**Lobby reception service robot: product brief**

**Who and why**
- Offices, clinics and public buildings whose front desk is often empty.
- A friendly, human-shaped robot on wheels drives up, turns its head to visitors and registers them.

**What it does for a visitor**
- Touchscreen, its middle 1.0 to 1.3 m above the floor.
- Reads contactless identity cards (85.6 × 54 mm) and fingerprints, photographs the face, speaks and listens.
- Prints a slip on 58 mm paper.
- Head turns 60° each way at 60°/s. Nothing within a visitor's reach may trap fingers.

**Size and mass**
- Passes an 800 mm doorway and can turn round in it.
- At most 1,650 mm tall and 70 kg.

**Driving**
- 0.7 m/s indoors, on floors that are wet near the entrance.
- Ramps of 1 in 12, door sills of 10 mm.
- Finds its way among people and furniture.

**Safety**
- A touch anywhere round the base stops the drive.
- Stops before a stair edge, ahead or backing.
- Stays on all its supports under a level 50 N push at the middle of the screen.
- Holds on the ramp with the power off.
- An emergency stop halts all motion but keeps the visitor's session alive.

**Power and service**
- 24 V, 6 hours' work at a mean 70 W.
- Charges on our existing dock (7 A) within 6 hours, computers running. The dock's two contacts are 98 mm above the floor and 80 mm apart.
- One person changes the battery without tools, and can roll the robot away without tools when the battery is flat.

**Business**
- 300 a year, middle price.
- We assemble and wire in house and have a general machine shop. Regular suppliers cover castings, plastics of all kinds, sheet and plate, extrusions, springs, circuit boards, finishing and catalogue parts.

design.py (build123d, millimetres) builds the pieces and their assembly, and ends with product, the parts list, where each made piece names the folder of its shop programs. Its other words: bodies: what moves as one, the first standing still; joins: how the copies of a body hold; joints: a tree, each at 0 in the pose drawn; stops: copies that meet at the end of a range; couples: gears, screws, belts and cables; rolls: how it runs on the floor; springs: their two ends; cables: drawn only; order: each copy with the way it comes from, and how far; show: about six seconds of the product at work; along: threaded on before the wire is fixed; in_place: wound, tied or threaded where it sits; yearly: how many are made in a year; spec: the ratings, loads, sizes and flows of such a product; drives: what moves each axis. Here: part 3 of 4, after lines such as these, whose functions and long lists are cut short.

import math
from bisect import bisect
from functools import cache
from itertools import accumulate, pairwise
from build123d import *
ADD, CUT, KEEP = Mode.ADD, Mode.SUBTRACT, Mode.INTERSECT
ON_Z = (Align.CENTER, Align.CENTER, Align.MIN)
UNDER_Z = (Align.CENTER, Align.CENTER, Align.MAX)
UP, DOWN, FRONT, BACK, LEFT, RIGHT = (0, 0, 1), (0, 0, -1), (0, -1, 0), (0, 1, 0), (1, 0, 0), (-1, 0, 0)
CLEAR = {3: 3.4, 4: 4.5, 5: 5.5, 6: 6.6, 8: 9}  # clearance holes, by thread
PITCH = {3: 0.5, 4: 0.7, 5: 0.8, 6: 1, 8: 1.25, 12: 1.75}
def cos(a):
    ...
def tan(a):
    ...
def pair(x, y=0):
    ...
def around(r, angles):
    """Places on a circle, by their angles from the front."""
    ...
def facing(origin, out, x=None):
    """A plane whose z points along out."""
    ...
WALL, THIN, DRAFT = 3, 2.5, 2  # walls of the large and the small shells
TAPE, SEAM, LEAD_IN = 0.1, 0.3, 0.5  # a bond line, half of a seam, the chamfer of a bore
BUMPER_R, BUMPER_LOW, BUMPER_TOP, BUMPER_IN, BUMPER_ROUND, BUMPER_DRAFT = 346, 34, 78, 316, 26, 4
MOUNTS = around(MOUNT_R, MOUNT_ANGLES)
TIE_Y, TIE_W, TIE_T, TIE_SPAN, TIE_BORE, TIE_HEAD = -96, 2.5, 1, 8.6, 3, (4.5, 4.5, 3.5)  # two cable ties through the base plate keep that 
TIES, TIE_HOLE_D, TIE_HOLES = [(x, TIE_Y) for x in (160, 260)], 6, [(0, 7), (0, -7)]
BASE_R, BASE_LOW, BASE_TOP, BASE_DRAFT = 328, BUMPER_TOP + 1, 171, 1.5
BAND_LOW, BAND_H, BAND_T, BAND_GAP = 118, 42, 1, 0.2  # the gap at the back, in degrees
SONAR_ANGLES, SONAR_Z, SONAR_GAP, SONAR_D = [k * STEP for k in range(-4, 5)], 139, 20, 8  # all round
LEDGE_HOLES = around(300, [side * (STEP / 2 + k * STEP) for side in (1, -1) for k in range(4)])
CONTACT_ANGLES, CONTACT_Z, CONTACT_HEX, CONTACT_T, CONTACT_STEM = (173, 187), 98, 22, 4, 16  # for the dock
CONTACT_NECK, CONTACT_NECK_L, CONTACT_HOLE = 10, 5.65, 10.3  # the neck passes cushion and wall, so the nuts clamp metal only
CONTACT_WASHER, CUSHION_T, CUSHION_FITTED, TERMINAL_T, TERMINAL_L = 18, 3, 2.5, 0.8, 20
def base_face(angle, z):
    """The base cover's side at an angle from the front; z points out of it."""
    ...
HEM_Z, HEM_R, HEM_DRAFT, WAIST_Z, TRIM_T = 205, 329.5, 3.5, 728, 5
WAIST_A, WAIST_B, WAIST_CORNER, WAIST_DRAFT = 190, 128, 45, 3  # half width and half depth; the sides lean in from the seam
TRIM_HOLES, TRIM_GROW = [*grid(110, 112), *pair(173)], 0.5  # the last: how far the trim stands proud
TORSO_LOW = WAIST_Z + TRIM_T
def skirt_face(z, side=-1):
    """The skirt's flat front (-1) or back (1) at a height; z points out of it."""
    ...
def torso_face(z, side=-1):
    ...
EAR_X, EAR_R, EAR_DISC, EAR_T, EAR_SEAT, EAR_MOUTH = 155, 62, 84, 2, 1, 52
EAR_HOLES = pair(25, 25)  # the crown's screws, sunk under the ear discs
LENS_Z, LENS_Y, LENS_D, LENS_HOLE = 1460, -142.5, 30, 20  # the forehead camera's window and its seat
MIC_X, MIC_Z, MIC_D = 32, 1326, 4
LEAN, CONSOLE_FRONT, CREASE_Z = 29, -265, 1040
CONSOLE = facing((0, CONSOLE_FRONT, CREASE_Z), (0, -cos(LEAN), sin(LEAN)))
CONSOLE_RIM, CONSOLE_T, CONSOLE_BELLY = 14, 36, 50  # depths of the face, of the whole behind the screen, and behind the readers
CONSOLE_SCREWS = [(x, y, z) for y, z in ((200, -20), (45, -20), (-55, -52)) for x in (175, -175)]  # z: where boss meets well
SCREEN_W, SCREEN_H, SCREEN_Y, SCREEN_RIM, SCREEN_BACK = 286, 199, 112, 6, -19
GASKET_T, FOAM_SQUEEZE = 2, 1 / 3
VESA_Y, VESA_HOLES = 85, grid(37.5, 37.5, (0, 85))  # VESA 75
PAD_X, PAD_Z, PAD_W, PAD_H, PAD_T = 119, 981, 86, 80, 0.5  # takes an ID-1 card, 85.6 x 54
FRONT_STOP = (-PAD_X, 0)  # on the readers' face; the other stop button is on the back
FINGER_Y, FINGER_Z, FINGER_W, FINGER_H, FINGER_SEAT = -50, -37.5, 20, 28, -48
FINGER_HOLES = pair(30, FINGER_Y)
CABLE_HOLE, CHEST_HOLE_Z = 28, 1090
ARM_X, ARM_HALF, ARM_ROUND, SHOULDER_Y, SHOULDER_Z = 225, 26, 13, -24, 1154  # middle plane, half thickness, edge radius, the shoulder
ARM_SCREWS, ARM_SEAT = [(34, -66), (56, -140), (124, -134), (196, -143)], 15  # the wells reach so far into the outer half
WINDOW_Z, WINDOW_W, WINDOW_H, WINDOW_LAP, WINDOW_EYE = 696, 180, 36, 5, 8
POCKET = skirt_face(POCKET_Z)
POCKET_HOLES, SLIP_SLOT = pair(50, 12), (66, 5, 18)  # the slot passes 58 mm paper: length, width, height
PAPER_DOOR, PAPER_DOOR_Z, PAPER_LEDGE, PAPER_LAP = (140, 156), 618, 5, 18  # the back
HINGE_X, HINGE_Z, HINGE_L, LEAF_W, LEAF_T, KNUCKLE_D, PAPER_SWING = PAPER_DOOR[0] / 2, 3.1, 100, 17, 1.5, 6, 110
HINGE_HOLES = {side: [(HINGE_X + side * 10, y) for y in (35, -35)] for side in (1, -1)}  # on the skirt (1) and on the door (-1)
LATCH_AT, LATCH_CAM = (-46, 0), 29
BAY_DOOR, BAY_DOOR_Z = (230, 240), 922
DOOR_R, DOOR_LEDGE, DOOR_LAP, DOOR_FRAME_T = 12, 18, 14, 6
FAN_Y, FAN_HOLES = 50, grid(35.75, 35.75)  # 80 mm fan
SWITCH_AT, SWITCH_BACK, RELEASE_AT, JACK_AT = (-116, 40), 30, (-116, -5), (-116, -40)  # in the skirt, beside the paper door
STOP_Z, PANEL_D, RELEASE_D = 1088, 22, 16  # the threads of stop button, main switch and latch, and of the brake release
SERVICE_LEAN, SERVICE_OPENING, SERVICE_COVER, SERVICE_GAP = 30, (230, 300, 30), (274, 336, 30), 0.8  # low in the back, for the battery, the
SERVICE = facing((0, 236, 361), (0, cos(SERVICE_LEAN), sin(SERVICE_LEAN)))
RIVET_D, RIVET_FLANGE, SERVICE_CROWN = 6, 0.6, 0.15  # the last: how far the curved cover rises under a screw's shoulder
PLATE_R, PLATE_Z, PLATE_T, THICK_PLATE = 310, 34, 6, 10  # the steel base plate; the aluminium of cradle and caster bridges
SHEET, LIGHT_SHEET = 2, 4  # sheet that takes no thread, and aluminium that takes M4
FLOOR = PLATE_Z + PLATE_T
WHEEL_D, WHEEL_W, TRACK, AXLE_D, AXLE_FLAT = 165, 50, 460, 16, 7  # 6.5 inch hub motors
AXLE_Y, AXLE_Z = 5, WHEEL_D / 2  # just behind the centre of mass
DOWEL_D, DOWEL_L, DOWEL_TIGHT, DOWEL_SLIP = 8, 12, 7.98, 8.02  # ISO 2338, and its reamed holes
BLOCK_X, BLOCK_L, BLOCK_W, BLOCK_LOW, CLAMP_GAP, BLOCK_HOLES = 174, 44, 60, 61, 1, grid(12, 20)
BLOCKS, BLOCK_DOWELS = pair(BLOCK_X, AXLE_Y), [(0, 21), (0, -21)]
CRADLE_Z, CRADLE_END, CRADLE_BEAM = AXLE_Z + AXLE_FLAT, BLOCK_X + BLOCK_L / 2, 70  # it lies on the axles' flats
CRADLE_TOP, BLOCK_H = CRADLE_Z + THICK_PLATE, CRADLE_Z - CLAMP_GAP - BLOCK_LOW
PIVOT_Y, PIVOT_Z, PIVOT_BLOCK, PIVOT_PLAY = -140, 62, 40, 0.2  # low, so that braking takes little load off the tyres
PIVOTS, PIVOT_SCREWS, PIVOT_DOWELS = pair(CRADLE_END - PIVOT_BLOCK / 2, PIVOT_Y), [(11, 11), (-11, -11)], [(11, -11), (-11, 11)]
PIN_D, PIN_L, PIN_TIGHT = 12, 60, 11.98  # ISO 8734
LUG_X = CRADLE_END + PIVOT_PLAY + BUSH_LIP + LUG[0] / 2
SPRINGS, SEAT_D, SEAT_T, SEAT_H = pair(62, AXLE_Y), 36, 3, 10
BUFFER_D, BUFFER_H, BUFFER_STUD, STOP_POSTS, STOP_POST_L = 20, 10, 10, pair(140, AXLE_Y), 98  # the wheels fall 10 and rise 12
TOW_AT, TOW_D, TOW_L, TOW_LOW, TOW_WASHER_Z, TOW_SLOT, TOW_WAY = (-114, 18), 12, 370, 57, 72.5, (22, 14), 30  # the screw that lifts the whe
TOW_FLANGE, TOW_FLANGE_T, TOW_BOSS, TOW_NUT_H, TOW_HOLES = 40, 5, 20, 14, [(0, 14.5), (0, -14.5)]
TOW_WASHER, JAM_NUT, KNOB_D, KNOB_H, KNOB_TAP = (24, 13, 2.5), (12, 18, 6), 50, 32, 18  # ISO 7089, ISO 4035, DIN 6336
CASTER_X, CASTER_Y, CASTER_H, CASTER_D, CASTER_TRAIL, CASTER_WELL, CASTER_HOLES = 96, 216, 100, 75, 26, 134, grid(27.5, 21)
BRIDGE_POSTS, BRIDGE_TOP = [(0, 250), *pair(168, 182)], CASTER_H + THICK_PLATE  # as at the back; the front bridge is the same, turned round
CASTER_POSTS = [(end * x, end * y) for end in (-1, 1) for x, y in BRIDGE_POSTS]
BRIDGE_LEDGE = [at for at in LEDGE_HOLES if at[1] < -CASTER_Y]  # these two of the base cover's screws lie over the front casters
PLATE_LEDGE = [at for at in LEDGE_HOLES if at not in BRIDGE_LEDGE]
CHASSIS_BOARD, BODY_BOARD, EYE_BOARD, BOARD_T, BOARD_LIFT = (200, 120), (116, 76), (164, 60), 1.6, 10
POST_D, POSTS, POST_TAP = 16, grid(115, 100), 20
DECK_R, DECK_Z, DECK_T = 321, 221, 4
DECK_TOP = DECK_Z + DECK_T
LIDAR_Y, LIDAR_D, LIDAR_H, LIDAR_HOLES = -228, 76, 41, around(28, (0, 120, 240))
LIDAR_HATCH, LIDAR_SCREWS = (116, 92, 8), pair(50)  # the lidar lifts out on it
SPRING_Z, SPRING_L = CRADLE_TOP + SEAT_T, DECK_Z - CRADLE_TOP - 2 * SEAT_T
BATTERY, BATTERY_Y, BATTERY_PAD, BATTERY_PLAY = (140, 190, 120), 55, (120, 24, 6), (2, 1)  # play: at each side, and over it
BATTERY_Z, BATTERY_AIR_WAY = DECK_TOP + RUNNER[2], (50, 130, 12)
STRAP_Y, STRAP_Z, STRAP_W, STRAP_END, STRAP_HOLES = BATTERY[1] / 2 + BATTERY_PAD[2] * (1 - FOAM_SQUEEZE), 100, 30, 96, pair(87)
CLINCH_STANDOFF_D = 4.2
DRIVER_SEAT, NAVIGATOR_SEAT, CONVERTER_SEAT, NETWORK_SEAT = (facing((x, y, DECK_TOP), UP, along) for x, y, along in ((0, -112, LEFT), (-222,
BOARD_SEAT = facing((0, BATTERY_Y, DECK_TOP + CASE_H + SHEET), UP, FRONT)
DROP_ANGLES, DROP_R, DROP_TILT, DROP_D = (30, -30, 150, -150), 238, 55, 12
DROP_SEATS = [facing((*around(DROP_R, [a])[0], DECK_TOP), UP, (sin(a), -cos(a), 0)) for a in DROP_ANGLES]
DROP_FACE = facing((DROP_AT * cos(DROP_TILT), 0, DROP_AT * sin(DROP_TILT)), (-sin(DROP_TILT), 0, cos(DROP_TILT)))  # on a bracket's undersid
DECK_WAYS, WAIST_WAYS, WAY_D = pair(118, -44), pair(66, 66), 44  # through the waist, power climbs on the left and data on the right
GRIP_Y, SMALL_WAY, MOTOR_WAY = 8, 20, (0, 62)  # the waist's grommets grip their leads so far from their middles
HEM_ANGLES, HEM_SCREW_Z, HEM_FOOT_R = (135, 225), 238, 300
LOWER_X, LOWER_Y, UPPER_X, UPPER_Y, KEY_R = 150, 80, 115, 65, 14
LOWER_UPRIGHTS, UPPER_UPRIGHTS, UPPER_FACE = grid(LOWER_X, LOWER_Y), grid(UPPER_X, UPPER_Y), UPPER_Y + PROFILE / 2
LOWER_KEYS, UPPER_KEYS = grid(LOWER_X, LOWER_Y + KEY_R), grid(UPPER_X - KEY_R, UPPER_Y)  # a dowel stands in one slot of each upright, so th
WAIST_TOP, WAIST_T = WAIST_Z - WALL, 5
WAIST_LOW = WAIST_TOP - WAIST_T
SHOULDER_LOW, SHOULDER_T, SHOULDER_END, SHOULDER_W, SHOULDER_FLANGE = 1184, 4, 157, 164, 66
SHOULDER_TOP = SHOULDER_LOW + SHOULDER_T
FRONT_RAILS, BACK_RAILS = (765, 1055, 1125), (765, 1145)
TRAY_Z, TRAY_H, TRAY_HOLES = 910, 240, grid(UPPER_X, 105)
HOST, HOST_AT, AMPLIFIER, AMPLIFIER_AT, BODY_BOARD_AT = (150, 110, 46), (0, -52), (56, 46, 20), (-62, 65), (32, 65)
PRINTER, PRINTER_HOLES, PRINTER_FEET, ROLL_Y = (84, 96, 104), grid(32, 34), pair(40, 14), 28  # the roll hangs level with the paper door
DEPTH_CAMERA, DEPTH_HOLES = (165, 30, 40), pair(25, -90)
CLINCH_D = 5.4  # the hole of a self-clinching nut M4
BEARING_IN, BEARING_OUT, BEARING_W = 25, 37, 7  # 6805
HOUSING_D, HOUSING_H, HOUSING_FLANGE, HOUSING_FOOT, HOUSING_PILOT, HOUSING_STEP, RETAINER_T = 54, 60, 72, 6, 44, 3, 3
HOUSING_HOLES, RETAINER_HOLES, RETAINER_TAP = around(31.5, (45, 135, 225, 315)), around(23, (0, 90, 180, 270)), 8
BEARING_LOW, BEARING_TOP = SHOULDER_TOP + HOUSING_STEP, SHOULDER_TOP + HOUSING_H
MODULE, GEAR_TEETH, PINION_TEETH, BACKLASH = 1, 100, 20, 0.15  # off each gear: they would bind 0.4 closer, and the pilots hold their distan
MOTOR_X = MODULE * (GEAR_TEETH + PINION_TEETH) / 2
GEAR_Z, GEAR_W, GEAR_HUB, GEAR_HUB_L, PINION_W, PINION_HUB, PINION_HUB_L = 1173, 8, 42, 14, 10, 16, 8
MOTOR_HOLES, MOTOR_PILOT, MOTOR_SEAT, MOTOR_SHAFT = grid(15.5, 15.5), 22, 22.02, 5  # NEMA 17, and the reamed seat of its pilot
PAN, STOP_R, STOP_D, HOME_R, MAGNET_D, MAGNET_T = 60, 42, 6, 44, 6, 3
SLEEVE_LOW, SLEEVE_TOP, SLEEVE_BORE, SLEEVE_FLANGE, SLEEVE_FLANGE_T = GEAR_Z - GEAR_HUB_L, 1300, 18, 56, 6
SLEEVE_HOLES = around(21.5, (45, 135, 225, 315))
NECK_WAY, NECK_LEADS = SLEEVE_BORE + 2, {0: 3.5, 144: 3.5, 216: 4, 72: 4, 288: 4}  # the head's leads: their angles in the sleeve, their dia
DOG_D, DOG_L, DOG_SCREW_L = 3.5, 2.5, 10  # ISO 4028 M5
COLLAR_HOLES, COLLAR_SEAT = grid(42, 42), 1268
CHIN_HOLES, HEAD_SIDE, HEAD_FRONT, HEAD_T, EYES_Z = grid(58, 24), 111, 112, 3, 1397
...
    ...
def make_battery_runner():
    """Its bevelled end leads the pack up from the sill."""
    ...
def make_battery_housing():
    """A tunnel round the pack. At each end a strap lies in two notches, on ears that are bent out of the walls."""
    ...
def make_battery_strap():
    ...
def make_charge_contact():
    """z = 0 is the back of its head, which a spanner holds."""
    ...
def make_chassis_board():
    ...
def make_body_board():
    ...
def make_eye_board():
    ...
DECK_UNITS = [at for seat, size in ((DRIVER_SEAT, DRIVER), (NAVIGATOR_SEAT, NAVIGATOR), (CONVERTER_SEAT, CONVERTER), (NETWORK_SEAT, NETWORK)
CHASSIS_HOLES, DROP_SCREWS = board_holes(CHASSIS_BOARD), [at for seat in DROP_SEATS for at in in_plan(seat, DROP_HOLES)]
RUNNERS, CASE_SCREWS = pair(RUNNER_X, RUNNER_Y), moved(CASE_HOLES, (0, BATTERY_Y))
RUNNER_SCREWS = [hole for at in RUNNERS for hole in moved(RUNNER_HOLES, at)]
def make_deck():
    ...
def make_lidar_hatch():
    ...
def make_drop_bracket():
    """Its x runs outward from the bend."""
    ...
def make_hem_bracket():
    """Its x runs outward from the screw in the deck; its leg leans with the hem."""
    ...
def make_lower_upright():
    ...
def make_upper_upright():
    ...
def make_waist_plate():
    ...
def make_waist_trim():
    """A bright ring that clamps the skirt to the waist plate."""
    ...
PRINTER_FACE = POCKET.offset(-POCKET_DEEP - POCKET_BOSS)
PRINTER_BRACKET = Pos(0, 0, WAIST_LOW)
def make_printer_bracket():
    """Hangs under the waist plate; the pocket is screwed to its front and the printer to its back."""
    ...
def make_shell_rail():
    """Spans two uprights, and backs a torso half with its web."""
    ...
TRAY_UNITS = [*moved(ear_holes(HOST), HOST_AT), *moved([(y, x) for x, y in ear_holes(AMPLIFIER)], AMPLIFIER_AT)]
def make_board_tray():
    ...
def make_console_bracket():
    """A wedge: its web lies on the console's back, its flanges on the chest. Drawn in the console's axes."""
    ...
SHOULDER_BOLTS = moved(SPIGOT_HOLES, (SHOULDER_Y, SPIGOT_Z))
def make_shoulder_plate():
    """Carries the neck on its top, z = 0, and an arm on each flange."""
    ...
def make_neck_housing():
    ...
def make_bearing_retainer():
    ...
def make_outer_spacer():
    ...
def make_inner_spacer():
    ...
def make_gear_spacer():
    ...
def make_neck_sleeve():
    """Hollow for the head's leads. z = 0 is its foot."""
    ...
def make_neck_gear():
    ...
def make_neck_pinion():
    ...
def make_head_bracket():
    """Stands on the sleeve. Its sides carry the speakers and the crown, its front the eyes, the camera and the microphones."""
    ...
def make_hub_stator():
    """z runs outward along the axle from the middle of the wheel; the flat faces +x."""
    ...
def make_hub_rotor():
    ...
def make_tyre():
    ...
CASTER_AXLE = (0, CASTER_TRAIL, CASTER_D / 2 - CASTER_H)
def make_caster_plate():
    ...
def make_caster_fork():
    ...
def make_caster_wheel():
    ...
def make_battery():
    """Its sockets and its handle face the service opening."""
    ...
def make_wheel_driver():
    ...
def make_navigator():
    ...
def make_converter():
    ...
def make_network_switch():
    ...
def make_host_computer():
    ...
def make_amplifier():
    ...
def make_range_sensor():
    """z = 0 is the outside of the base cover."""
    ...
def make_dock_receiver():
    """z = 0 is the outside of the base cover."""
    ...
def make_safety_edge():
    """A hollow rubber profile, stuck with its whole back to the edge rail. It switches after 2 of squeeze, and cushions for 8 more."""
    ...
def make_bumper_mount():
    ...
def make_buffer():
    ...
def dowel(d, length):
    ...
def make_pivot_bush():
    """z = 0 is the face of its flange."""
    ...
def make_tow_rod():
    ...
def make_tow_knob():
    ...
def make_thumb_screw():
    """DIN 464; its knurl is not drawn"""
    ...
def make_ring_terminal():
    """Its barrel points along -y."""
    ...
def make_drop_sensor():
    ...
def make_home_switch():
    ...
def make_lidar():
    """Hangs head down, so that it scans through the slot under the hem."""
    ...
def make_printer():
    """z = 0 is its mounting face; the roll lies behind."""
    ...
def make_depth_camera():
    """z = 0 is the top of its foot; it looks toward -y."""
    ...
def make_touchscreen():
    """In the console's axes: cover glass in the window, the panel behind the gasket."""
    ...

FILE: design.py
def make_fingerprint_reader():
    with BuildPart() as reader:
        with Locations((0, FINGER_Y, FINGER_SEAT - SHEET)):
            add([panel(70, 10, 3, SHEET), panel(26, FINGER_H + 2, 2, FINGER_Z - THIN - 0.3 - FINGER_SEAT + SHEET), panel(FINGER_W - 0.5, FINGER_H - 0.5, 2, FINGER_Z - FINGER_SEAT + SHEET)])
        drill(3.8, FINGER_HOLES)
        receptacle(facing((-4, FINGER_Y + FINGER_H / 2 + 1, -46), BACK))
    return reader.part


def make_card_reader():
    with BuildPart() as reader:
        add(panel(76, 62, 4, 10))
        receptacle(Plane((0, -22, 10)))
    return reader.part


def make_stop_button():
    with BuildPart() as button:
        add(turned([(0, -38), (10, -38), (10, -12), (PANEL_D / 2, -12), (PANEL_D / 2, 0), (15, 0), (15, 7), (9, 8), (9, 14), (20, 15), (20, 24, 5), (0, 27)]))
    return button.part


def make_main_switch():
    """z = 0 bears on the inside of the skirt; its nut goes on over the knob."""
    with BuildPart() as switch:
        add(turned([(0, -SWITCH_BACK), (17, -SWITCH_BACK, 3), (17, 0), (PANEL_D / 2, 0), (PANEL_D / 2, 10), (0, 10)]))
        with Locations((0, 0, 10)):
            Box(6, 18, 8, align=ON_Z)
    return switch.part


def make_brake_release():
    with BuildPart() as button:
        add(turned([(0, -22), (7, -22), (7, -10), (RELEASE_D / 2, -10), (RELEASE_D / 2, 0), (9.5, 0), (9, 2), (6, 2), (6, 3), (0, 3)]))
    return button.part


def hinge_leaf(side):
    """In the paper door's axes: the leaf on the skirt (1) has the pin and the outer knuckles, the one on the door (-1) the middle knuckle."""
    seat, half = (0 if side > 0 else -TAPE), HINGE_L / 2

    def on_pin(d, start, end):
        return rod(d, (HINGE_X, start, HINGE_Z), (HINGE_X, end, HINGE_Z))
    with BuildPart() as leaf:
        add(box(HINGE_X + side * (KNUCKLE_D / 2 + 0.3), HINGE_X + side * LEAF_W, -half, half, seat, seat + LEAF_T))
        for start, end in [(-half, -half / 2), (half / 2, half)] if side > 0 else [(0.1 - half / 2, half / 2 - 0.1)]:
            add([on_pin(KNUCKLE_D, start, end), box(HINGE_X, HINGE_X + side * LEAF_W, start, end, seat, seat + LEAF_T)])
        add(on_pin(3 if side > 0 else 3.1, -half, half), mode=ADD if side > 0 else CUT)
        drill(CLEAR[4], HINGE_HOLES[side])
    return leaf.part


def make_fixed_leaf():
    return hinge_leaf(1)


def make_door_leaf():
    return hinge_leaf(-1)


def make_latch_housing():
    """z = 0 bears on the back of the door; its nut goes on over the knob."""
    with BuildPart() as housing:
        add(turned([(6.05, 0.1 - DOOR_FRAME_T), (14, 0.1 - DOOR_FRAME_T), (14, 0), (PANEL_D / 2, 0), (PANEL_D / 2, 10), (6.05, 10)]))
    return housing.part


def make_latch_knob():
    """Its cam lies behind the door's frame."""
    with BuildPart() as knob:
        add(turned([(0, -DOOR_FRAME_T), (6, -DOOR_FRAME_T), (6, 10.1), (9, 10.1), (9, 12), (0, 12)]))
        with Locations((0, 0, 12)):
            Box(17, 5, 10, align=ON_Z)
        with BuildSketch(Plane.XY.offset(-DOOR_FRAME_T)), Locations((4 - LATCH_CAM / 2, 0)):
            SlotOverall(LATCH_CAM + 8, 16)
        extrude(amount=-SHEET)
    return knob.part


def make_charge_socket():
    with BuildPart() as socket:
        add(turned([(0, -13), (3.25, -13), (3.25, -8), (4, -8), (4, 0), (5, 0), (5, 2), (2.8, 2), (2.8, -6), (0, -6)]))
    return socket.part


def nut(d, across, height):
    with BuildPart() as piece:
        with BuildSketch():
            RegularPolygon(across / 2, 6, major_radius=False)
            Circle(d / 2, mode=CUT)
        extrude(amount=height)
    return piece.part


def make_fan():
    with BuildPart() as fan:
        add(panel(80, 80, 4, 25))
        drill(76)
        with Locations((0, 0, 12)):
            Cylinder(16, 22)
            with PolarLocations(25, 7):
                Box(22, 17, 1.2, rotation=(35, 0, 0))
        with PolarLocations(26, 4, 45):
            Box(28, 4, 2.5, align=ON_Z)
        drill(CLEAR[4], FAN_HOLES)
    return fan.part


def make_stepper():
    """NEMA 17, face down on z = 0."""
    with BuildPart() as motor:
        Box(42, 42, 40, align=ON_Z)
        chamfer(motor.edges().filter_by(Axis.Z), 4)
        Cylinder(MOTOR_PILOT / 2, 2, align=UNDER_Z)
        add(box(-8, 8, 21, 27, 28, 38))
        drill(MOTOR_SHAFT + 0.1, depth=36)
        drill(3, MOTOR_HOLES, depth=5.5)
        add(rod(24.2, (0, 0, 4.9), (0, 0, 31.1)), mode=CUT)
    return motor.part


def make_stepper_rotor():
    with BuildPart() as rotor:
        add([rod(MOTOR_SHAFT, (0, 0, -24), (0, 0, 35)), rod(24, (0, 0, 5), (0, 0, 31))])
        add(box(2, 4, -4, 4, -24, -6), mode=CUT)
    return rotor.part


def make_speaker():
    with BuildPart() as speaker:
        add(turned([(0, 0), (22, 0), (28, 12), (28, 38), (24, 38), (8, 30), (0, 33)]))
        drill(3, SPEAKER_HOLES, depth=7)
        receptacle(facing((0, -16, 0), DOWN))
    return speaker.part


def make_face_camera():
    with BuildPart() as camera:
        add([panel(28, 26, 3, 10), rod(14, (0, 0, 0), (0, 0, 25))])
        drill(3, CAMERA_HOLES, depth=7)
        receptacle(facing((0, 0, 0), DOWN))
    return camera.part


def make_microphones():
    with BuildPart() as array:
        add([panel(2 * MIC_X + 12, 14, 3, 9), *[rod(8, (x, 0, 0), (x, 0, 28)) for x in (MIC_X, -MIC_X)]])
        drill(MIC_D, pair(MIC_X), Plane.XY.offset(28), 3)
        drill(3, MIC_HOLES, depth=7)
        receptacle(facing((0, 0, 0), DOWN))
    return array.part


def cable_bush(d):
    with BuildPart() as bush:
        add(turned([(d / 2 - 2, -DECK_T), (d / 2, -DECK_T), (d / 2, 0), (d / 2 + 2, 0), (d / 2 + 2, 2), (d / 2 - 2, 2, 1.5)]))
    return bush.part

def make_cable_tie():
    """Drawn tight round its lead and the web between two holes; z = 0 is the plate's top."""
    half, r = TIE_SPAN / 2, TIE_BORE / 2
    peak = half * math.tan(2 * math.atan(r / half))
    held = rounded([(-half, 0), (-half, -PLATE_T), (half, -PLATE_T), (half, 0), (0, peak, r)])
    with BuildPart() as tie:
        with BuildSketch(Plane.YZ):
            offset(held, amount=TIE_T)
            add(held, mode=CUT)
        extrude(amount=TIE_W / 2, both=True)
        with Locations((0, 0, TIE_BORE + TIE_T / 2)):
            Box(*TIE_HEAD, align=ON_Z)
    return tie.part


def make_trunk_grommet():
    """Carries the weight of two leads."""
    r = WAY_D / 2
    with BuildPart() as grommet:
        add(turned([(0, -8), (r, -8), (r, 0), (r + 2, 0), (r + 2, 3), (0, 3)]))
        drill(5, [(0, GRIP_Y)])
        drill(4, [(0, -GRIP_Y)])
    return grommet.part


def make_neck_grommet():
    """Grips the head's leads, so that their weight and twist stay off the plugs."""
    r = (NECK_WAY + 0.1) / 2
    with BuildPart() as grommet:
        add(turned([(0, -HEAD_T), (r, -HEAD_T), (r, 0), (r + 2, 0), (r + 2, 3), (0, 3)]))
        for angle, d in NECK_LEADS.items():
            drill(d, around(SLEEVE_BORE / 4, [angle]))
    return grommet.part


def make_clinch_nut():
    with BuildPart() as piece:
        add(turned([(2, -0.9), (CLINCH_D / 2, -0.9), (CLINCH_D / 2, 0), (3.95, 0), (3.95, 2), (2, 2)]))
    return piece.part


def make_rivet_nut():
    with BuildPart() as piece:
        add(turned([(2, -9), (RIVET_D / 2, -9), (RIVET_D / 2, 0), (4.5, 0), (4.5, RIVET_FLANGE), (2, RIVET_FLANGE)]))
    return piece.part


def make_dog_screw():
    """z = 0 is its socket's end."""
    root = DOG_L - DOG_SCREW_L
    with BuildPart() as piece:
        add(turned([(0, -DOG_SCREW_L), (DOG_D / 2 - 0.02, -DOG_SCREW_L), (DOG_D / 2 - 0.02, root), (2.5, root + 0.8), (2.5, 0), (0, 0)]))
        with BuildSketch():
            RegularPolygon(1.25, 6, major_radius=False)
        extrude(amount=-3, mode=CUT)
    return piece.part


def make_slot_nut():
    """z = 0 is the face of the extrusion; it slides along y, and its sprung ball keeps it where it is set."""
    with BuildPart() as piece:
        with BuildSketch(Plane.XZ):
            add(rounded(mirrored([(4.2, -8), (7.5, -4.6), (7.5, -2.2), (3.9, -2.2), (3.9, -0.6)])))
        extrude(amount=8, both=True)
        with Locations((0, 5.5, -7.2)):
            Sphere(1.8)
        drill(5)
    return piece.part


def make_insert():
    with BuildPart() as insert:
        Cylinder(2.5, 6, align=UNDER_Z)
        drill(4)
    return insert.part


STUD = {3: 6, 4: 8}  # the threaded end of a standoff; its tapped end is 1 deeper


@cache
def standoff(d, length):
    with BuildPart() as piece:
        with BuildSketch():
            RegularPolygon({3: 5.5, 4: 7}[d] / 2, 6, major_radius=False)
        extrude(amount=length)
        Cylinder(d / 2, STUD[d], align=UNDER_Z)
        drill(d, on=Plane.XY.offset(length), depth=STUD[d] + 1)
    return piece.part


@cache
def screw(name):
    """A standard screw by its name; z = 0 is the face that bears on the work."""
    kind, size = name.split()
    d, length = (float(v) for v in size.lstrip("M").split("x"))
    r = d / 2
    head, high = {"ISO4762": (0.75 * d + 0.5, d), "ISO7380": (0.95 * d if d < 6 else 0.875 * d, 0.55 * d), "TAPPING": (0.95 * d, 0.83 * d), "ISO10642": (1.12 * d, 0), "ISO4026": (r, 0)}[kind]
    top = {"ISO4762": [(r, 0), (head, 0), (head, high)], "ISO10642": [(r, r - head), (head, 0)], "ISO4026": [(r, 0)]}.get(kind, [(r, 0), (head, 0), (head, 0.3 * high), (0.5 * head, high)])
    with BuildPart() as piece:
        add(turned([(0, -length), (0.1 * d, -length), (r, 0.8 * d - length), *top, (0, high)] if kind == "TAPPING" else [(0, -length), (0.39 * d, -length), (r, 0.12 * d - length), *top, (0, high)]))
        with BuildSketch(Plane.XY.offset(high)):
            RegularPolygon(0.3 * d, 6)
        extrude(amount=-0.35 * d, mode=CUT)
    return piece.part


# Screws by their job. Those of wheels, pivots, casters, posts, uprights, hatches and neck go in with thread-locking compound.
SCREWS = {
    "Axle bolt": "ISO4762 M8x30",  # tightened crosswise to 8 N m, with thread locker: more would bend cradle and block over the axle
    "Pivot screw": "ISO4762 M8x25", "Lug screw": "ISO7380 M8x20", "Seat screw": "ISO7380 M5x16", "Caster screw": "ISO7380 M6x12", "Bridge screw": "ISO7380 M8x25",
    "Runner screw": "TAPPING 3.5x13", "Strap screw": "ISO7380 M4x10", "Flange screw": "ISO7380 M4x10", "Unit screw": "ISO7380 M4x6", "Board screw": "ISO7380 M3x6", "Post screw": "ISO7380 M8x20",
    "Ledge screw": "ISO7380 M4x10", "Sensor screw": "ISO7380 M3x8", "Upright screw": "ISO7380 M8x20", "Bracket screw": "ISO7380 M4x8",
    "Trim screw": "ISO7380 M4x16", "Pocket screw": "TAPPING 3.5x9.5", "Rail screw": "ISO7380 M5x16", "Housing screw": "ISO4762 M4x10",
    "Neck screw": "ISO7380 M3x8", "Stop screw": "ISO4762 M6x16", "Pinion set screw": "ISO4026 M3x6", "Collar screw": "ISO7380 M4x10",
    "Shoulder screw": "ISO4762 M4x10", "Arm screw": "TAPPING 3.5x9.5", "Console screw": "TAPPING 3.5x13", "Reader screw": "TAPPING 3.5x9.5",
    "Screen screw": "ISO4762 M4x25", "Torso screw": "ISO7380 M4x8", "Door screw": "ISO7380 M4x8", "Fan screw": "ISO7380 M4x35",
    "Chin screw": "TAPPING 3.5x13", "Crown screw": "ISO10642 M3x8", "Chest screw": "ISO7380 M4x12",
    "Mount screw": "ISO7380 M4x8", "Hinge screw": "ISO7380 M4x12"}


# ---------------------------------------------------------------- places

def level(z):
    return Plane.XY.offset(z)


def over(plane, places=((0, 0),), z=0):
    """Places on a plane, z above it, the right way up."""
    return [plane.location * Pos(x, y, z) for x, y in places]


def under(plane, places=((0, 0),), z=0):
    """The same, upside down."""
    return [place * Rot(180, 0, 0) for place in over(plane, places, z)]


def screws(job, *places):
    return [place * screw(SCREWS[job]) for group in places for place in group]


def copies_at(piece, *places):
    return [place * piece for group in places for place in group]


SIDES = (1, -1)  # left, right
WHEELS = [facing((side * TRACK / 2, AXLE_Y, AXLE_Z), (side, 0, 0), UP).location for side in SIDES]
CASTERS = dict(zip(("front left", "front right", "rear left", "rear right"), over(level(CASTER_H), [*pair(CASTER_X, -CASTER_Y), *pair(CASTER_X, CASTER_Y)])))
PIVOT_FACES = [facing((side * CRADLE_END, PIVOT_Y, PIVOT_Z), (side, 0, 0)) for side in SIDES]
TOW = facing((*TOW_AT, 0), UP)
TOW_PARK, KNOB_Z = DECK_TOP + TOW_NUT_H, TOW_LOW + TOW_L - KNOB_TAP + 1
JAM_NUTS = [TOW_WASHER_Z - JAM_NUT[2], TOW_WASHER_Z - 2 * JAM_NUT[2], TOW_PARK, TOW_PARK + JAM_NUT[2], KNOB_Z - JAM_NUT[2]]  # a pair under the washer, a pair on which it is parked, one under the knob
STRAPS = [facing((0, BATTERY_Y + end * STRAP_Y, DECK_TOP + STRAP_Z), (0, end, 0)) for end in (-1, 1)]
CONTACTS = [base_face(a, CONTACT_Z) for a in CONTACT_ANGLES]
STACK = dict(zip(("washer", "thin nut", "terminal", "spring washer", "nut"), accumulate((CONTACT_NECK_L - CUSHION_FITTED, 1.6, 3, TERMINAL_T, 1.5))))  # on a contact's stem: depths under the cover's outside
DROPS = [Plane(seat.location * DROP_FACE.location) for seat in DROP_SEATS]
LIDAR_SEAT = facing((0, LIDAR_Y, DECK_TOP), UP)
ARMS = [Plane((side * ARM_X, SHOULDER_Y, SHOULDER_Z), x_dir=FRONT, z_dir=RIGHT) for side in SIDES]
FLANGES = [Plane.YZ.offset(side * SHOULDER_END) for side in SIDES]
RAILS = [facing((0, side * UPPER_FACE, z), (0, side, 0)) for side, heights in ((-1, FRONT_RAILS), (1, BACK_RAILS)) for z in heights]
TRAY = facing((0, -UPPER_FACE, TRAY_Z), BACK)
TRAY_FRONT = facing((0, -UPPER_FACE, TRAY_Z), FRONT)
BAY, PAPER = torso_face(BAY_DOOR_Z, 1), skirt_face(PAPER_DOOR_Z, 1)
READERS = facing((0, CONSOLE_FRONT, PAD_Z), FRONT)
FOREHEAD = facing((0, -HEAD_FRONT, 0), FRONT)
CHEEKS = [ear_face(side, HEAD_SIDE) for side in SIDES]
HEM_NUT = -2 * TAPE - (WALL + 0.2) * cos(HEM_DRAFT) - SHEET
PINION = Pos(MOTOR_X, 0, 0) * Rot(0, 0, 180 / PINION_TEETH)
PINION_Z = GEAR_Z - (PINION_W - GEAR_W) / 2
EYE_HOLES = moved(board_holes(EYE_BOARD), (0, EYES_Z))
BODY_HOLES = moved(board_holes(BODY_BOARD), BODY_BOARD_AT)

if __name__ == "__main__":
    assembly = Compound(children=[
        # chassis
        Pos(0, 0, PLATE_Z) * make_base_plate(),  # Base plate-1
        Pos(0, 0, PLATE_Z) * make_edge_rail(),  # Edge rail-1
        Pos(0, 0, CRADLE_Z) * make_cradle(),  # Cradle-1
        *copies_at(make_axle_block(), over(level(BLOCK_LOW), BLOCKS)),  # Axle block
        *copies_at(make_hub_stator(), WHEELS),  # Hub stator
        *copies_at(make_hub_rotor(), WHEELS),  # Hub rotor
        *copies_at(make_tyre(), WHEELS),  # Tyre
        *screws("Axle bolt", over(level(CRADLE_TOP), AXLE_BOLTS)),  # Axle bolt
        *copies_at(dowel(DOWEL_D, DOWEL_L), over(level(CRADLE_Z - DOWEL_L / 2), [*AXLE_DOWELS, *TIP_DOWELS]), over(level(DECK_Z), LOWER_KEYS), over(level(WAIST_LOW), UPPER_KEYS)),  # Dowel
        *copies_at(make_pivot_block(), over(level(CRADLE_Z), PIVOTS)),  # Pivot block
        *screws("Pivot screw", over(level(CRADLE_TOP), TIP_SCREWS)),  # Pivot screw
        *copies_at(dowel(PIN_D, PIN_L), *[over(face, z=-PIVOT_BLOCK) for face in PIVOT_FACES]),  # Pivot pin
        *copies_at(make_pivot_bush(), *[over(face, z=PIVOT_PLAY) for face in PIVOT_FACES]),  # Pivot bush
        *copies_at(make_pivot_lug(), over(level(FLOOR), pair(LUG_X, PIVOT_Y))),  # Pivot lug
        *screws("Lug screw", under(level(PLATE_Z), LUG_SCREWS)),  # Lug screw
        *copies_at(make_spring_seat(), over(level(CRADLE_TOP), SPRINGS), under(level(DECK_Z), SPRINGS)),  # Spring seat
        *screws("Seat screw", over(level(CRADLE_TOP), SPRINGS, SEAT_H), under(level(DECK_Z), SPRINGS, -SEAT_H)),  # Seat screw
        *copies_at(make_wheel_spring(), over(level(SPRING_Z), SPRINGS)),  # Wheel spring
        *copies_at(make_stop_post(), under(level(DECK_Z), STOP_POSTS)),  # Stop post
        *copies_at(make_buffer(), over(level(FLOOR), BLOCKS), under(level(DECK_Z - STOP_POST_L), STOP_POSTS)),  # Buffer
        *copies_at(make_tow_nut(), over(TOW, z=DECK_TOP)),  # Tow nut
        *screws("Flange screw", over(TOW, TOW_HOLES, DECK_TOP + TOW_FLANGE_T)),  # Flange screw
        *copies_at(make_tow_rod(), over(TOW, z=TOW_LOW + TOW_L)),  # Tow rod
        *copies_at(tube(*TOW_WASHER), over(TOW, z=TOW_WASHER_Z)),  # Tow washer
        *copies_at(nut(*JAM_NUT), *[over(TOW, z=z) for z in JAM_NUTS]),  # Jam nut
        *copies_at(make_tow_knob(), over(TOW, z=KNOB_Z)),  # Tow knob
        *copies_at(make_caster_post(), over(level(FLOOR), CASTER_POSTS)),  # Caster post
        *copies_at(make_caster_bridge(), [Pos(0, 0, CASTER_H) * Rot(0, 0, turn) for turn in (180, 0)]),  # Caster bridge
        *screws("Bridge screw", over(level(BRIDGE_TOP), CASTER_POSTS)),  # Bridge screw
        *copies_at(make_caster_plate(), CASTERS.values()),  # Caster plate
        *copies_at(make_caster_fork(), CASTERS.values()),  # Caster fork
        *copies_at(make_caster_wheel(), [at * Pos(CASTER_AXLE) * Rot(0, 90, 0) for at in CASTERS.values()]),  # Caster wheel
        *screws("Caster screw", *[under(Plane(at), CASTER_HOLES, -3) for at in CASTERS.values()]),  # Caster screw
        *copies_at(make_drop_bracket(), [seat.location for seat in DROP_SEATS]),  # Drop bracket
        *copies_at(make_drop_sensor(), [face.offset(SHEET).location for face in DROPS]),  # Drop sensor
        *copies_at(nut(DROP_D, 18, 6), *[under(face) for face in DROPS]),  # Drop nut
        *copies_at(make_battery_runner(), over(level(DECK_TOP), RUNNERS)),  # Battery runner
        *screws("Runner screw", under(level(DECK_Z), RUNNER_SCREWS)),  # Runner screw
        Pos(0, BATTERY_Y, DECK_TOP) * make_battery_housing(),  # Battery housing-1
        Pos(0, BATTERY_Y, BATTERY_Z) * make_battery(),  # Battery-1
        *copies_at(make_battery_strap(), *[over(strap) for strap in STRAPS]),  # Battery strap
        *copies_at(make_battery_pad(), *[under(strap) for strap in STRAPS]),  # Battery pad
        *screws("Strap screw", over(STRAPS[0], STRAP_HOLES, LIGHT_SHEET)),  # Strap screw
        DRIVER_SEAT.location * make_wheel_driver(),  # Wheel driver-1
        *screws("Unit screw", over(level(DECK_TOP), DECK_UNITS, SHEET), over(TRAY, TRAY_UNITS, SHEET), over(level(DECK_TOP), [*DROP_SCREWS, *CASE_SCREWS], SHEET)),  # Unit screw
        *copies_at(tube(CLINCH_STANDOFF_D, 3, SHEET + BOARD_LIFT), over(BOARD_SEAT, CHASSIS_HOLES, -SHEET)),  # Clinch standoff
        *copies_at(standoff(3, BOARD_LIFT), over(TRAY, BODY_HOLES), over(FOREHEAD, EYE_HOLES)),  # Board standoff
        BOARD_SEAT.offset(BOARD_LIFT).location * make_chassis_board(),  # Chassis board-1
        *screws("Board screw", *[over(plane, holes, BOARD_LIFT + BOARD_T) for plane, holes in ((BOARD_SEAT, CHASSIS_HOLES), (TRAY, BODY_HOLES), (FOREHEAD, EYE_HOLES))]),  # Board screw
        *copies_at(make_deck_post(), over(level(FLOOR), POSTS)),  # Deck post
        *screws("Post screw", under(level(PLATE_Z), [*POSTS, *CASTER_POSTS]), over(level(DECK_TOP), [*POSTS, *STOP_POSTS])),  # Post screw
        # base shells
        Pos(0, 0, PLATE_Z) * make_safety_edge(),  # Safety edge-1
        *copies_at(make_cable_tie(), over(level(FLOOR), TIES)),  # Cable tie
        *copies_at(make_bumper_mount(), over(level(FLOOR), MOUNTS)),  # Bumper mount
        *screws("Mount screw", over(level(BUMPER_TOP), MOUNTS)),  # Mount screw
        make_bumper_ring(),  # Bumper ring-1
        *copies_at(standoff(4, BASE_TOP - WALL - FLOOR), over(level(FLOOR), PLATE_LEDGE)),  # Cover standoff
        *copies_at(standoff(4, BASE_TOP - WALL - BRIDGE_TOP), over(level(BRIDGE_TOP), BRIDGE_LEDGE)),  # Bridge standoff
        make_base_cover(),  # Base cover-1
        Pos(0, 0, BAND_LOW) * make_sensor_band(),  # Sensor band-1
        *copies_at(make_range_sensor(), [base_face(a, SONAR_Z).location for a in SONAR_ANGLES]),  # Range sensor
        base_face(180, CONTACT_Z).location * make_dock_receiver(),  # Dock receiver-1
        *copies_at(make_charge_contact(), *[over(face, z=CUSHION_FITTED) for face in CONTACTS]),  # Charge contact
        *copies_at(tube(CONTACT_WASHER, CONTACT_NECK, CUSHION_T), *[over(face) for face in CONTACTS]),  # Contact cushion
        *copies_at(tube(CONTACT_WASHER, 6.4, 1.6), *[under(face, z=-STACK["washer"]) for face in CONTACTS]),  # Contact washer
        *copies_at(nut(6, 10, 3), *[under(face, z=-STACK["thin nut"]) for face in CONTACTS]),  # Contact thin nut
        *copies_at(make_ring_terminal(), *[under(face, z=-STACK["terminal"]) for face in CONTACTS]),  # Ring terminal
        *copies_at(tube(14, 6.4, 1.5), *[under(face, z=-STACK["spring washer"]) for face in CONTACTS]),  # Spring washer
        *copies_at(nut(6, 10, 7), *[under(face, z=-STACK["nut"]) for face in CONTACTS]),  # Contact nut
        *screws("Ledge screw", over(level(BASE_TOP), LEDGE_HOLES)),  # Ledge screw
        # frame
        Pos(0, 0, DECK_Z) * make_deck(),  # Deck-1
        LIDAR_SEAT.location * make_lidar_hatch(),  # Lidar hatch-1
        LIDAR_SEAT.location * make_lidar(),  # Lidar-1
        NAVIGATOR_SEAT.location * make_navigator(),  # Navigation computer-1
        CONVERTER_SEAT.location * make_converter(),  # Converter-1
        NETWORK_SEAT.location * make_network_switch(),  # Network switch-1
        *copies_at(cable_bush(WAY_D), over(level(DECK_TOP), DECK_WAYS)),  # Cable bush
        *copies_at(cable_bush(SMALL_WAY), over(LIDAR_SEAT, z=LIGHT_SHEET), over(level(SHOULDER_TOP), [MOTOR_WAY])),  # Small bush
        *copies_at(make_trunk_grommet(), over(level(WAIST_TOP), WAIST_WAYS)),  # Trunk grommet
        *copies_at(make_clinch_nut(), *[under(hem_face(a), z=HEM_NUT) for a in HEM_ANGLES], over(torso_face(0), CHEST_HOLES, SHEET), *[under(strap, STRAP_HOLES, -SHEET) for strap in STRAPS]),  # Clinch nut
        *copies_at(make_hem_bracket(), [Rot(0, 0, a - 90) * Pos(HEM_FOOT_R, 0, DECK_TOP) for a in HEM_ANGLES]),  # Hem bracket
        *copies_at(make_lower_upright(), over(level(DECK_TOP), LOWER_UPRIGHTS)),  # Lower upright
        Pos(0, 0, WAIST_LOW) * make_waist_plate(),  # Waist plate-1
        *copies_at(make_upper_upright(), over(level(WAIST_TOP), UPPER_UPRIGHTS)),  # Upper upright
        Pos(0, 0, SHOULDER_TOP) * make_shoulder_plate(),  # Shoulder plate-1
        *screws("Upright screw", under(level(DECK_Z), LOWER_UPRIGHTS), under(level(WAIST_LOW), UPPER_UPRIGHTS), over(level(WAIST_TOP), LOWER_UPRIGHTS), over(level(SHOULDER_TOP), UPPER_UPRIGHTS)),  # Upright screw
        PRINTER_BRACKET * make_printer_bracket(),  # Printer bracket-1
        *screws("Bracket screw", over(level(DECK_TOP), around(HEM_FOOT_R, HEM_ANGLES), SHEET), under(level(WAIST_LOW), PRINTER_FEET, -SHEET), [hem_face(a).location for a in HEM_ANGLES], over(level(SLEEVE_TOP), SLEEVE_HOLES, HEAD_T), over(LIDAR_SEAT, LIDAR_SCREWS, LIGHT_SHEET)),  # Bracket screw
        PRINTER_FACE.offset(-SHEET).location * make_printer(),  # Printer-1
        Pos(0, DEPTH_HOLES[0][1], WAIST_LOW) * make_depth_camera(),  # Depth camera-1
        *screws("Sensor screw", over(LIDAR_SEAT, LIDAR_HOLES, LIGHT_SHEET), over(PRINTER_FACE, PRINTER_HOLES), over(level(WAIST_TOP), DEPTH_HOLES)),  # Sensor screw
        *copies_at(make_slot_nut(), *[over(rail, pair(UPPER_X)) for rail in RAILS], over(TRAY_FRONT, TRAY_HOLES)),  # Slot nut
        *copies_at(make_shell_rail(), [rail.location for rail in RAILS]),  # Shell rail
        TRAY.offset(-LIGHT_SHEET).location * make_board_tray(),  # Board tray-1
        *screws("Rail screw", *[over(rail, pair(UPPER_X), LIGHT_SHEET) for rail in RAILS], over(TRAY_FRONT, TRAY_HOLES, LIGHT_SHEET)),  # Rail screw
        TRAY.location * Pos(HOST_AT) * make_host_computer(),  # Host computer-1
        TRAY.location * Pos(AMPLIFIER_AT) * Rot(0, 0, 90) * make_amplifier(),  # Amplifier-1
        TRAY.location * Pos(*BODY_BOARD_AT, BOARD_LIFT) * make_body_board(),  # Body board-1
        # skirt
        make_skirt(),  # Skirt-1
        Pos(0, 0, WAIST_Z) * make_waist_trim(),  # Waist trim-1
        *screws("Trim screw", over(level(TORSO_LOW), TRIM_HOLES)),  # Trim screw
        skirt_face(WINDOW_Z).offset(TAPE).location * make_depth_window(),  # Depth window-1
        POCKET.location * make_pocket(),  # Pocket-1
        *screws("Pocket screw", under(PRINTER_FACE, POCKET_HOLES, -SHEET)),  # Pocket screw
        PAPER.offset(-WALL - TAPE - DOOR_FRAME_T).location * make_paper_frame(),  # Paper door frame-1
        PAPER.offset(-WALL - TAPE).location * make_paper_door(),  # Paper door-1
        PAPER.location * make_fixed_leaf(),  # Fixed leaf-1
        PAPER.location * make_door_leaf(),  # Door leaf-1
        *screws("Hinge screw", over(PAPER, HINGE_HOLES[1], LEAF_T), over(PAPER, HINGE_HOLES[-1], LEAF_T - TAPE)),  # Hinge screw
        *copies_at(nut(4, 7, 5), under(PAPER, HINGE_HOLES[-1], -WALL - TAPE)),  # Hinge nut
        *copies_at(make_latch_housing(), over(PAPER, [LATCH_AT], -WALL - TAPE)),  # Latch housing
        *copies_at(make_latch_knob(), over(PAPER, [LATCH_AT], -WALL - TAPE)),  # Latch knob
        *copies_at(make_main_switch(), over(PAPER, [SWITCH_AT], -WALL)),  # Main switch
        *copies_at(make_brake_release(), over(PAPER, [RELEASE_AT])),  # Brake release
        *copies_at(nut(RELEASE_D, 19, 3), under(PAPER, [RELEASE_AT], -WALL)),  # Release nut
        *copies_at(nut(PANEL_D, 27, 5), over(PAPER, [SWITCH_AT]), under(torso_face(STOP_Z, 1), z=-WALL), over(PAPER, [LATCH_AT], -TAPE), under(READERS, [FRONT_STOP], -WALL)),  # Panel nut
        *copies_at(make_charge_socket(), over(PAPER, [JACK_AT])),  # Charge socket
        *copies_at(nut(8, 13, 4), under(PAPER, [JACK_AT], -WALL)),  # Socket nut
        *copies_at(make_rivet_nut(), [seat.offset(TAPE).location for seat in SERVICE_SEATS]),  # Rivet nut
        SERVICE.location * make_service_cover(),  # Service cover-1
        *copies_at(make_thumb_screw(), over(STRAPS[1], STRAP_HOLES, LIGHT_SHEET), [seat.offset(SERVICE_GAP + THIN + SERVICE_CROWN).location for seat in SERVICE_SEATS]),  # Thumb screw
        # neck
        Pos(0, 0, SHOULDER_TOP) * make_neck_housing(),  # Neck housing-1
        *screws("Housing screw", over(level(SHOULDER_TOP), HOUSING_HOLES, HOUSING_FOOT)),  # Housing screw
        *copies_at(tube(BEARING_OUT, 29.3, BEARING_W), [Pos(0, 0, z) for z in (BEARING_LOW, BEARING_TOP - BEARING_W)]),  # Bearing outer ring
        *copies_at(tube(28.8, BEARING_IN, BEARING_W), [Pos(0, 0, z) for z in (BEARING_LOW, BEARING_TOP - BEARING_W)]),  # Bearing inner ring
        Pos(0, 0, BEARING_LOW + BEARING_W) * make_outer_spacer(),  # Outer spacer-1
        Pos(0, 0, BEARING_LOW + BEARING_W) * make_inner_spacer(),  # Inner spacer-1
        Pos(0, 0, BEARING_TOP) * make_bearing_retainer(),  # Bearing retainer-1
        Pos(0, 0, SLEEVE_LOW) * make_neck_sleeve(),  # Neck sleeve-1
        Pos(0, 0, GEAR_Z + GEAR_W) * make_gear_spacer(),  # Gear spacer-1
        Pos(0, 0, GEAR_Z) * make_neck_gear(),  # Neck gear-1

        *copies_at(make_dog_screw(), [facing((0, side * (BEARING_IN / 2 + DOG_SCREW_L - DOG_L), GEAR_Z - GEAR_HUB_L / 2), (0, side, 0)).location for side in SIDES]),  # Gear set screw
        *screws("Stop screw", under(level(GEAR_Z), [(-STOP_R, 0)])),  # Stop screw
        Pos(0, -HOME_R, GEAR_Z + GEAR_W - MAGNET_T) * Cylinder(MAGNET_D / 2, MAGNET_T, align=ON_Z),  # Home magnet-1
        Pos(0, -HOME_R, SHOULDER_TOP) * make_home_switch(),  # Home switch-1
        Pos(MOTOR_X, 0, SHOULDER_TOP) * make_stepper(),  # Stepper-1
        PINION * Pos(0, 0, SHOULDER_TOP) * make_stepper_rotor(),  # Stepper rotor-1
        PINION * Pos(0, 0, PINION_Z) * make_neck_pinion(),  # Neck pinion-1
        *screws("Pinion set screw", [PINION * Pos(8, 0, PINION_Z - PINION_HUB_L / 2) * Rot(0, 90, 0)]),  # Pinion set screw
        *screws("Neck screw", over(level(BEARING_TOP), RETAINER_HOLES, RETAINER_T), under(level(SHOULDER_LOW), moved(MOTOR_HOLES, (MOTOR_X, 0)))),  # Neck screw
        *copies_at(standoff(4, COLLAR_SEAT - SHOULDER_TOP), over(level(SHOULDER_TOP), COLLAR_HOLES)),  # Collar standoff
        make_collar(),  # Collar-1
        *screws("Collar screw", over(level(COLLAR_SEAT), COLLAR_HOLES, THIN)),  # Collar screw
        # arms
        ARMS[0].location * make_left_arm_inner(),  # Left arm inner-1
        ARMS[0].location * make_left_arm_outer(),  # Left arm outer-1
        ARMS[1].location * make_right_arm_inner(),  # Right arm inner-1
        ARMS[1].location * make_right_arm_outer(),  # Right arm outer-1
        *screws("Arm screw", over(ARMS[0], ARM_SCREWS, THIN - ARM_SEAT), under(ARMS[1], ARM_SCREWS, ARM_SEAT - THIN)),  # Arm screw
        *copies_at(make_insert(), under(FLANGES[0], SHOULDER_BOLTS), over(FLANGES[1], SHOULDER_BOLTS), over(PAPER, HINGE_HOLES[1], -WALL - TAPE), over(BAY, door_holes(BAY_DOOR), -WALL - TAPE)),  # Insert
        *screws("Shoulder screw", under(FLANGES[0], SHOULDER_BOLTS, -SHOULDER_T), over(FLANGES[1], SHOULDER_BOLTS, SHOULDER_T)),  # Shoulder screw
        # torso
        make_torso_front(),  # Torso front-1
        make_torso_back(),  # Torso back-1
        *copies_at(make_seam_strip(), [facing((side * (WAIST_A - 2 * WALL - 0.65), 0, 925), (side, 0, 0)).location for side in SIDES]),  # Seam strip
        *screws("Chest screw", under(torso_face(0), CHEST_HOLES, -WALL - TAPE - LIGHT_SHEET)),  # Chest screw
        *screws("Torso screw", over(torso_face(0, 1), BACK_HOLES)),  # Torso screw
        *copies_at(make_stop_button(), over(torso_face(STOP_Z, 1)), over(READERS, [FRONT_STOP])),  # Stop button
        BAY.offset(-WALL - TAPE - DOOR_FRAME_T).location * make_bay_frame(),  # Bay door frame-1
        BAY.offset(-WALL - TAPE).location * make_bay_door(),  # Bay door-1
        *copies_at(make_fan(), under(BAY, [(0, FAN_Y)], -WALL - TAPE)),  # Fan
        *screws("Fan screw", over(BAY, moved(FAN_HOLES, (0, FAN_Y)), -TAPE)),  # Fan screw
        *copies_at(nut(4, 7, 5), under(BAY, moved(FAN_HOLES, (0, FAN_Y)), -WALL - TAPE - 25)),  # Fan nut
        *screws("Door screw", over(BAY, door_holes(BAY_DOOR), -TAPE)),  # Door screw
        # console
        CONSOLE.location * make_console_bracket(),  # Console bracket-1
        CONSOLE.location * make_console_back(),  # Console back-1
        CONSOLE.location * make_console_face(),  # Console face-1
        CONSOLE.location * make_touchscreen(),  # Touchscreen-1
        CONSOLE.location * Pos(0, SCREEN_Y, -WALL - GASKET_T) * make_screen_gasket(),  # Screen gasket-1
        *screws("Screen screw", under(CONSOLE, VESA_HOLES, -CONSOLE_T - SHEET)),  # Screen screw
        CONSOLE.location * make_fingerprint_reader(),  # Fingerprint reader-1
        *screws("Reader screw", under(CONSOLE, FINGER_HOLES, FINGER_SEAT - SHEET)),  # Reader screw
        *copies_at(make_card_reader(), under(READERS, [(PAD_X, 2)], -WALL - TAPE)),  # Card reader
        *copies_at(make_card_pad(), over(READERS, [(PAD_X, 0)], TAPE)),  # Card pad
        *screws("Console screw", *[under(CONSOLE, [(x, y)], z - THIN) for x, y, z in CONSOLE_SCREWS]),  # Console screw
        # head
        Pos(0, 0, SLEEVE_TOP) * make_head_bracket(),  # Head bracket-1
        Pos(0, 0, SLEEVE_TOP + HEAD_T) * make_neck_grommet(),  # Neck grommet-1
        make_chin(),  # Chin-1
        *screws("Chin screw", over(level(SLEEVE_TOP), CHIN_HOLES, HEAD_T)),  # Chin screw
        FOREHEAD.location * Pos(0, EYES_Z, BOARD_LIFT) * make_eye_board(),  # Eye board-1
        FOREHEAD.location * Pos(0, LENS_Z) * make_face_camera(),  # Face camera-1
        FOREHEAD.location * Pos(0, MIC_Z) * make_microphones(),  # Microphones-1
        *copies_at(make_speaker(), [cheek.location for cheek in CHEEKS]),  # Speaker
        *screws("Sensor screw", under(FOREHEAD, [*moved(CAMERA_HOLES, (0, LENS_Z)), *moved(MIC_HOLES, (0, MIC_Z))], -HEAD_T), *[under(cheek, SPEAKER_HOLES, -HEAD_T) for cheek in CHEEKS]),  # Sensor screw
        *copies_at(standoff(3, 40), *[over(cheek, EAR_HOLES) for cheek in CHEEKS]),  # Crown standoff
        make_crown(),  # Crown-1
        *screws("Crown screw", *[over(ear_face(side), EAR_HOLES, -EAR_SEAT - 0.14) for side in SIDES]),  # Crown screw
        *copies_at(make_ear_disc(), *[over(ear_face(side), z=TAPE - EAR_SEAT) for side in SIDES]),  # Ear disc
        facing((0, LENS_Y - TAPE, LENS_Z), FRONT).location * make_camera_window(),  # Camera window-1
        make_visor(),  # Visor-1
    ])

# ---------------------------------------------------------------- the product

WHITE, BLUE, BLACK, POWDER = "#f4f5f7 paint", "#2486dc paint", "#101014 plastic", "dark grey paint"
ALUMINIUM, STEEL, SHEET_STEEL = "aluminium 6061-T6", "mild steel S235", "steel DC01"
MADE = {
    ("ABS", WHITE): "Base cover, Skirt, Crown, Chin, Collar, Console face, Console back, Left arm inner, Left arm outer, Right arm inner, Right arm outer, Paper door, Service cover",
    ("ABS", BLUE): "Bumper ring, Sensor band, Torso front, Torso back, Bay door, Pocket",
    ("ABS", "white plastic"): "Seam strip, Bay door frame, Paper door frame",
    ("ABS", "#2c2e36 plastic"): "Ear disc",
    ("acrylic", BLACK): "Visor, Depth window, Camera window",  # smoked; light, camera and infrared pass
    ("PC", "#adb0ba plastic"): "Card pad",
    ("foam", "black foam"): "Screen gasket, Battery pad",
    (STEEL, POWDER): "Base plate, Edge rail, Shoulder plate",
    (SHEET_STEEL, "zinc steel"): "Hem bracket, Printer bracket, Drop bracket",
    (STEEL, WHITE): "Console bracket",
    ("acetal (POM)", "black plastic"): "Battery runner",
    (ALUMINIUM, "polished aluminium"): "Waist trim",
    ("spring steel", "spring steel"): "Wheel spring",
    (ALUMINIUM, "aluminium"): "Cradle, Axle block, Pivot block, Pivot lug, Spring seat, Caster bridge, Caster post, Stop post, Deck post, Deck, Waist plate, "
                              "Neck housing, Bearing retainer, Outer spacer, Inner spacer, Gear spacer, Neck sleeve",
    ("aluminium 6063-T6", "aluminium"): "Lower upright, Upper upright",
    ("aluminium 5052-H32", "aluminium"): "Head bracket, Shell rail, Board tray, Lidar hatch, Battery housing, Battery strap",
    ("brass C360", "brass"): "Neck pinion, Tow nut",
    ("brass C360", "chrome"): "Charge contact",  # nickel plated
    (ALUMINIUM, "dark grey anodised"): "Neck gear",
    ("FR4", "green plastic"): "Chassis board, Body board, Eye board"}


def thread(d, start, end, male=False, pitch=None):
    return {"male": male, "d": d, "pitch": pitch or PITCH[d], "from": list(start), "to": list(end)}


def tapped(d, places, start, end):
    return [thread(d, (x, y, start), (x, y, end)) for x, y in places]


def bought(name, grams, finish=BLACK, threads=(), material=None):
    return {"bought": name, "grams": grams, "finish": finish, **({"threads": list(threads)} if threads else {}), **({"material": material} if material else {})}


def hex_standoff(d, length):
    ends = [thread(d, (0, 0, 0), (0, 0, -STUD[d]), True), thread(d, (0, 0, length), (0, 0, length - STUD[d] - 1))]
    return bought(f"hexagon standoff M{d} x {length:g}, male and female", round(0.021 * d * d * length, 1), "brass", ends, "brass")


def copies(name, first, last=None):
    """Copies 1 to first of a piece, or first to last."""
    return [f"{name}-{k}" for k in (range(first, last + 1) if last else range(1, first + 1))]


def put(what, way=None, travel=40):
    names = [name if name[-1].isdigit() or name[0] == "@" else f"{name}-1" for name in ([what] if isinstance(what, str) else what)]
    return {"put": names, **({"from": [round(v, 5) for v in Vector(way)], "travel": travel} if way is not None else {})}


def from_inside(at, *names):
    """Through the service opening, up behind the skirt's back, and into a hole in or beside the paper door."""
    inward = -30 * PAPER.z_dir
    down = Vector(60, 0, 445) - PAPER.from_local_coords(at) - inward
    return {"put": [f"{name}-1" for name in names], "path": [[round(v, 3) for v in inward], [round(down.X), 0, round(down.Z)], [0, 300, 0]]}


def group(name, way, travel, *steps):
    return [{"group": name, "steps": [s for step in steps for s in (step if isinstance(step, list) else [step])]}, put("@" + name, way, travel)]


def hinge(name, on, at, axis, **more):
    return {"name": name, "type": "hinge", "on": on, "moves": more.pop("moves", name), "at": list(at), "axis": list(axis), **more}


HUB_MOTOR = "6.5 inch hub servo motor 24 V 150 W, with Hall sensors, 1024-line encoder and a spring-applied 24 V brake of 5 N m"
DOOR_HINGE, LATCH = "stainless butt hinge 100 x 34 with friction and a stop at 110 degrees", "quarter-turn cam latch 22 mm with wing knob and detents"
CASTER, STEPPER = "swivel plate castor 75 mm, 60 kg, ball bearings", "stepper motor NEMA 17, 1.5 A, 0.45 N m"
OUT = CONSOLE.z_dir


def swing(face, buffer):
    """The cradle's angle at which a level face of it meets the far edge of a buffer."""
    y, z = AXLE_Y + BUFFER_D / 2 - PIVOT_Y, buffer - PIVOT_Z
    return round(math.degrees(math.atan2(z, y) - math.asin((face - PIVOT_Z) / math.hypot(y, z))), 2)


DROOP, BUMP = swing(BLOCK_LOW, FLOOR + BUFFER_H), swing(CRADLE_TOP, DECK_Z - STOP_POST_L - BUFFER_H)
TOW_RISE = PIVOT_Z + (CRADLE_Z - PIVOT_Z) / cos(BUMP) + (TOW_AT[1] - TOW_WASHER[0] / 2 - PIVOT_Y) * tan(BUMP) - TOW_WASHER_Z - TOW_WASHER[2]
TOW_TURN = round(360 * TOW_RISE / PITCH[TOW_D])


def cable(d, *corners, colour="black", low="chassis"):
    """A lead along straight runs, with bends of four diameters' radius. Above the sleeve it turns with the head; under the base cover it moves with low."""
    points = [Vector(c) for c in corners]
    ways = [(b - a).normalized() for a, b in pairwise(points)]
    marks = [(points[0], ways[0])]
    for p, (a, b) in zip(points[1:], pairwise(ways)):
        length = 4 * d * max(tan(a.get_angle(b) / 2), 0.4)
        marks += [(p - a * length, a), (p + b * length, b)]
    marks.append((points[-1], ways[-1]))
    return {"d": d, "finish": f"{colour} rubber", "through": [["head" if p.Z > SLEEVE_TOP else low if p.Z < BASE_TOP else "chassis", [round(v, 2) for v in p], [round(v, 3) for v in along]] for p, along in marks]}


def rise(point, z):
    """From an upright plug to a height."""
    return [point, (point[0], point[1], z)]


def reach(point, y):
    """From a plug on the board tray back to a depth."""
    return [point, (point[0], y, point[2])]


def arch(d, start, end, z, *via, **more):
    """Up from one plug, level through the places given, and down to another."""
    return cable(d, *rise(start, z), *[(x, y, z) for x, y in via], *rise(end, z)[::-1], **more)


def jumper(d, start, end, y, **more):
    return cable(d, *reach(start, y), *reach(end, y)[::-1], **more)


def spot(plane, x, y, z=0):
    return tuple(plane.from_local_coords((x, y, z)))


def socket(plane, at, size, x, y):
    return spot(plane, at[0] + x, at[1] + y, size[2] + 3)


def in_way(ways, side, x, y, *heights):
    """Points over one another in the left (0) or the right (1) way of a plate."""
    return [(ways[side][0] + x, ways[side][1] + y, z) for z in heights]


def to_console(start, y, x, up):
    """Over the tray, and through the chest into the console's back."""
    return [*reach(start, y), (x, y, CHEST_HOLE_Z + up), spot(CONSOLE, x, VESA_Y + up, -CONSOLE_BELLY - 5)]
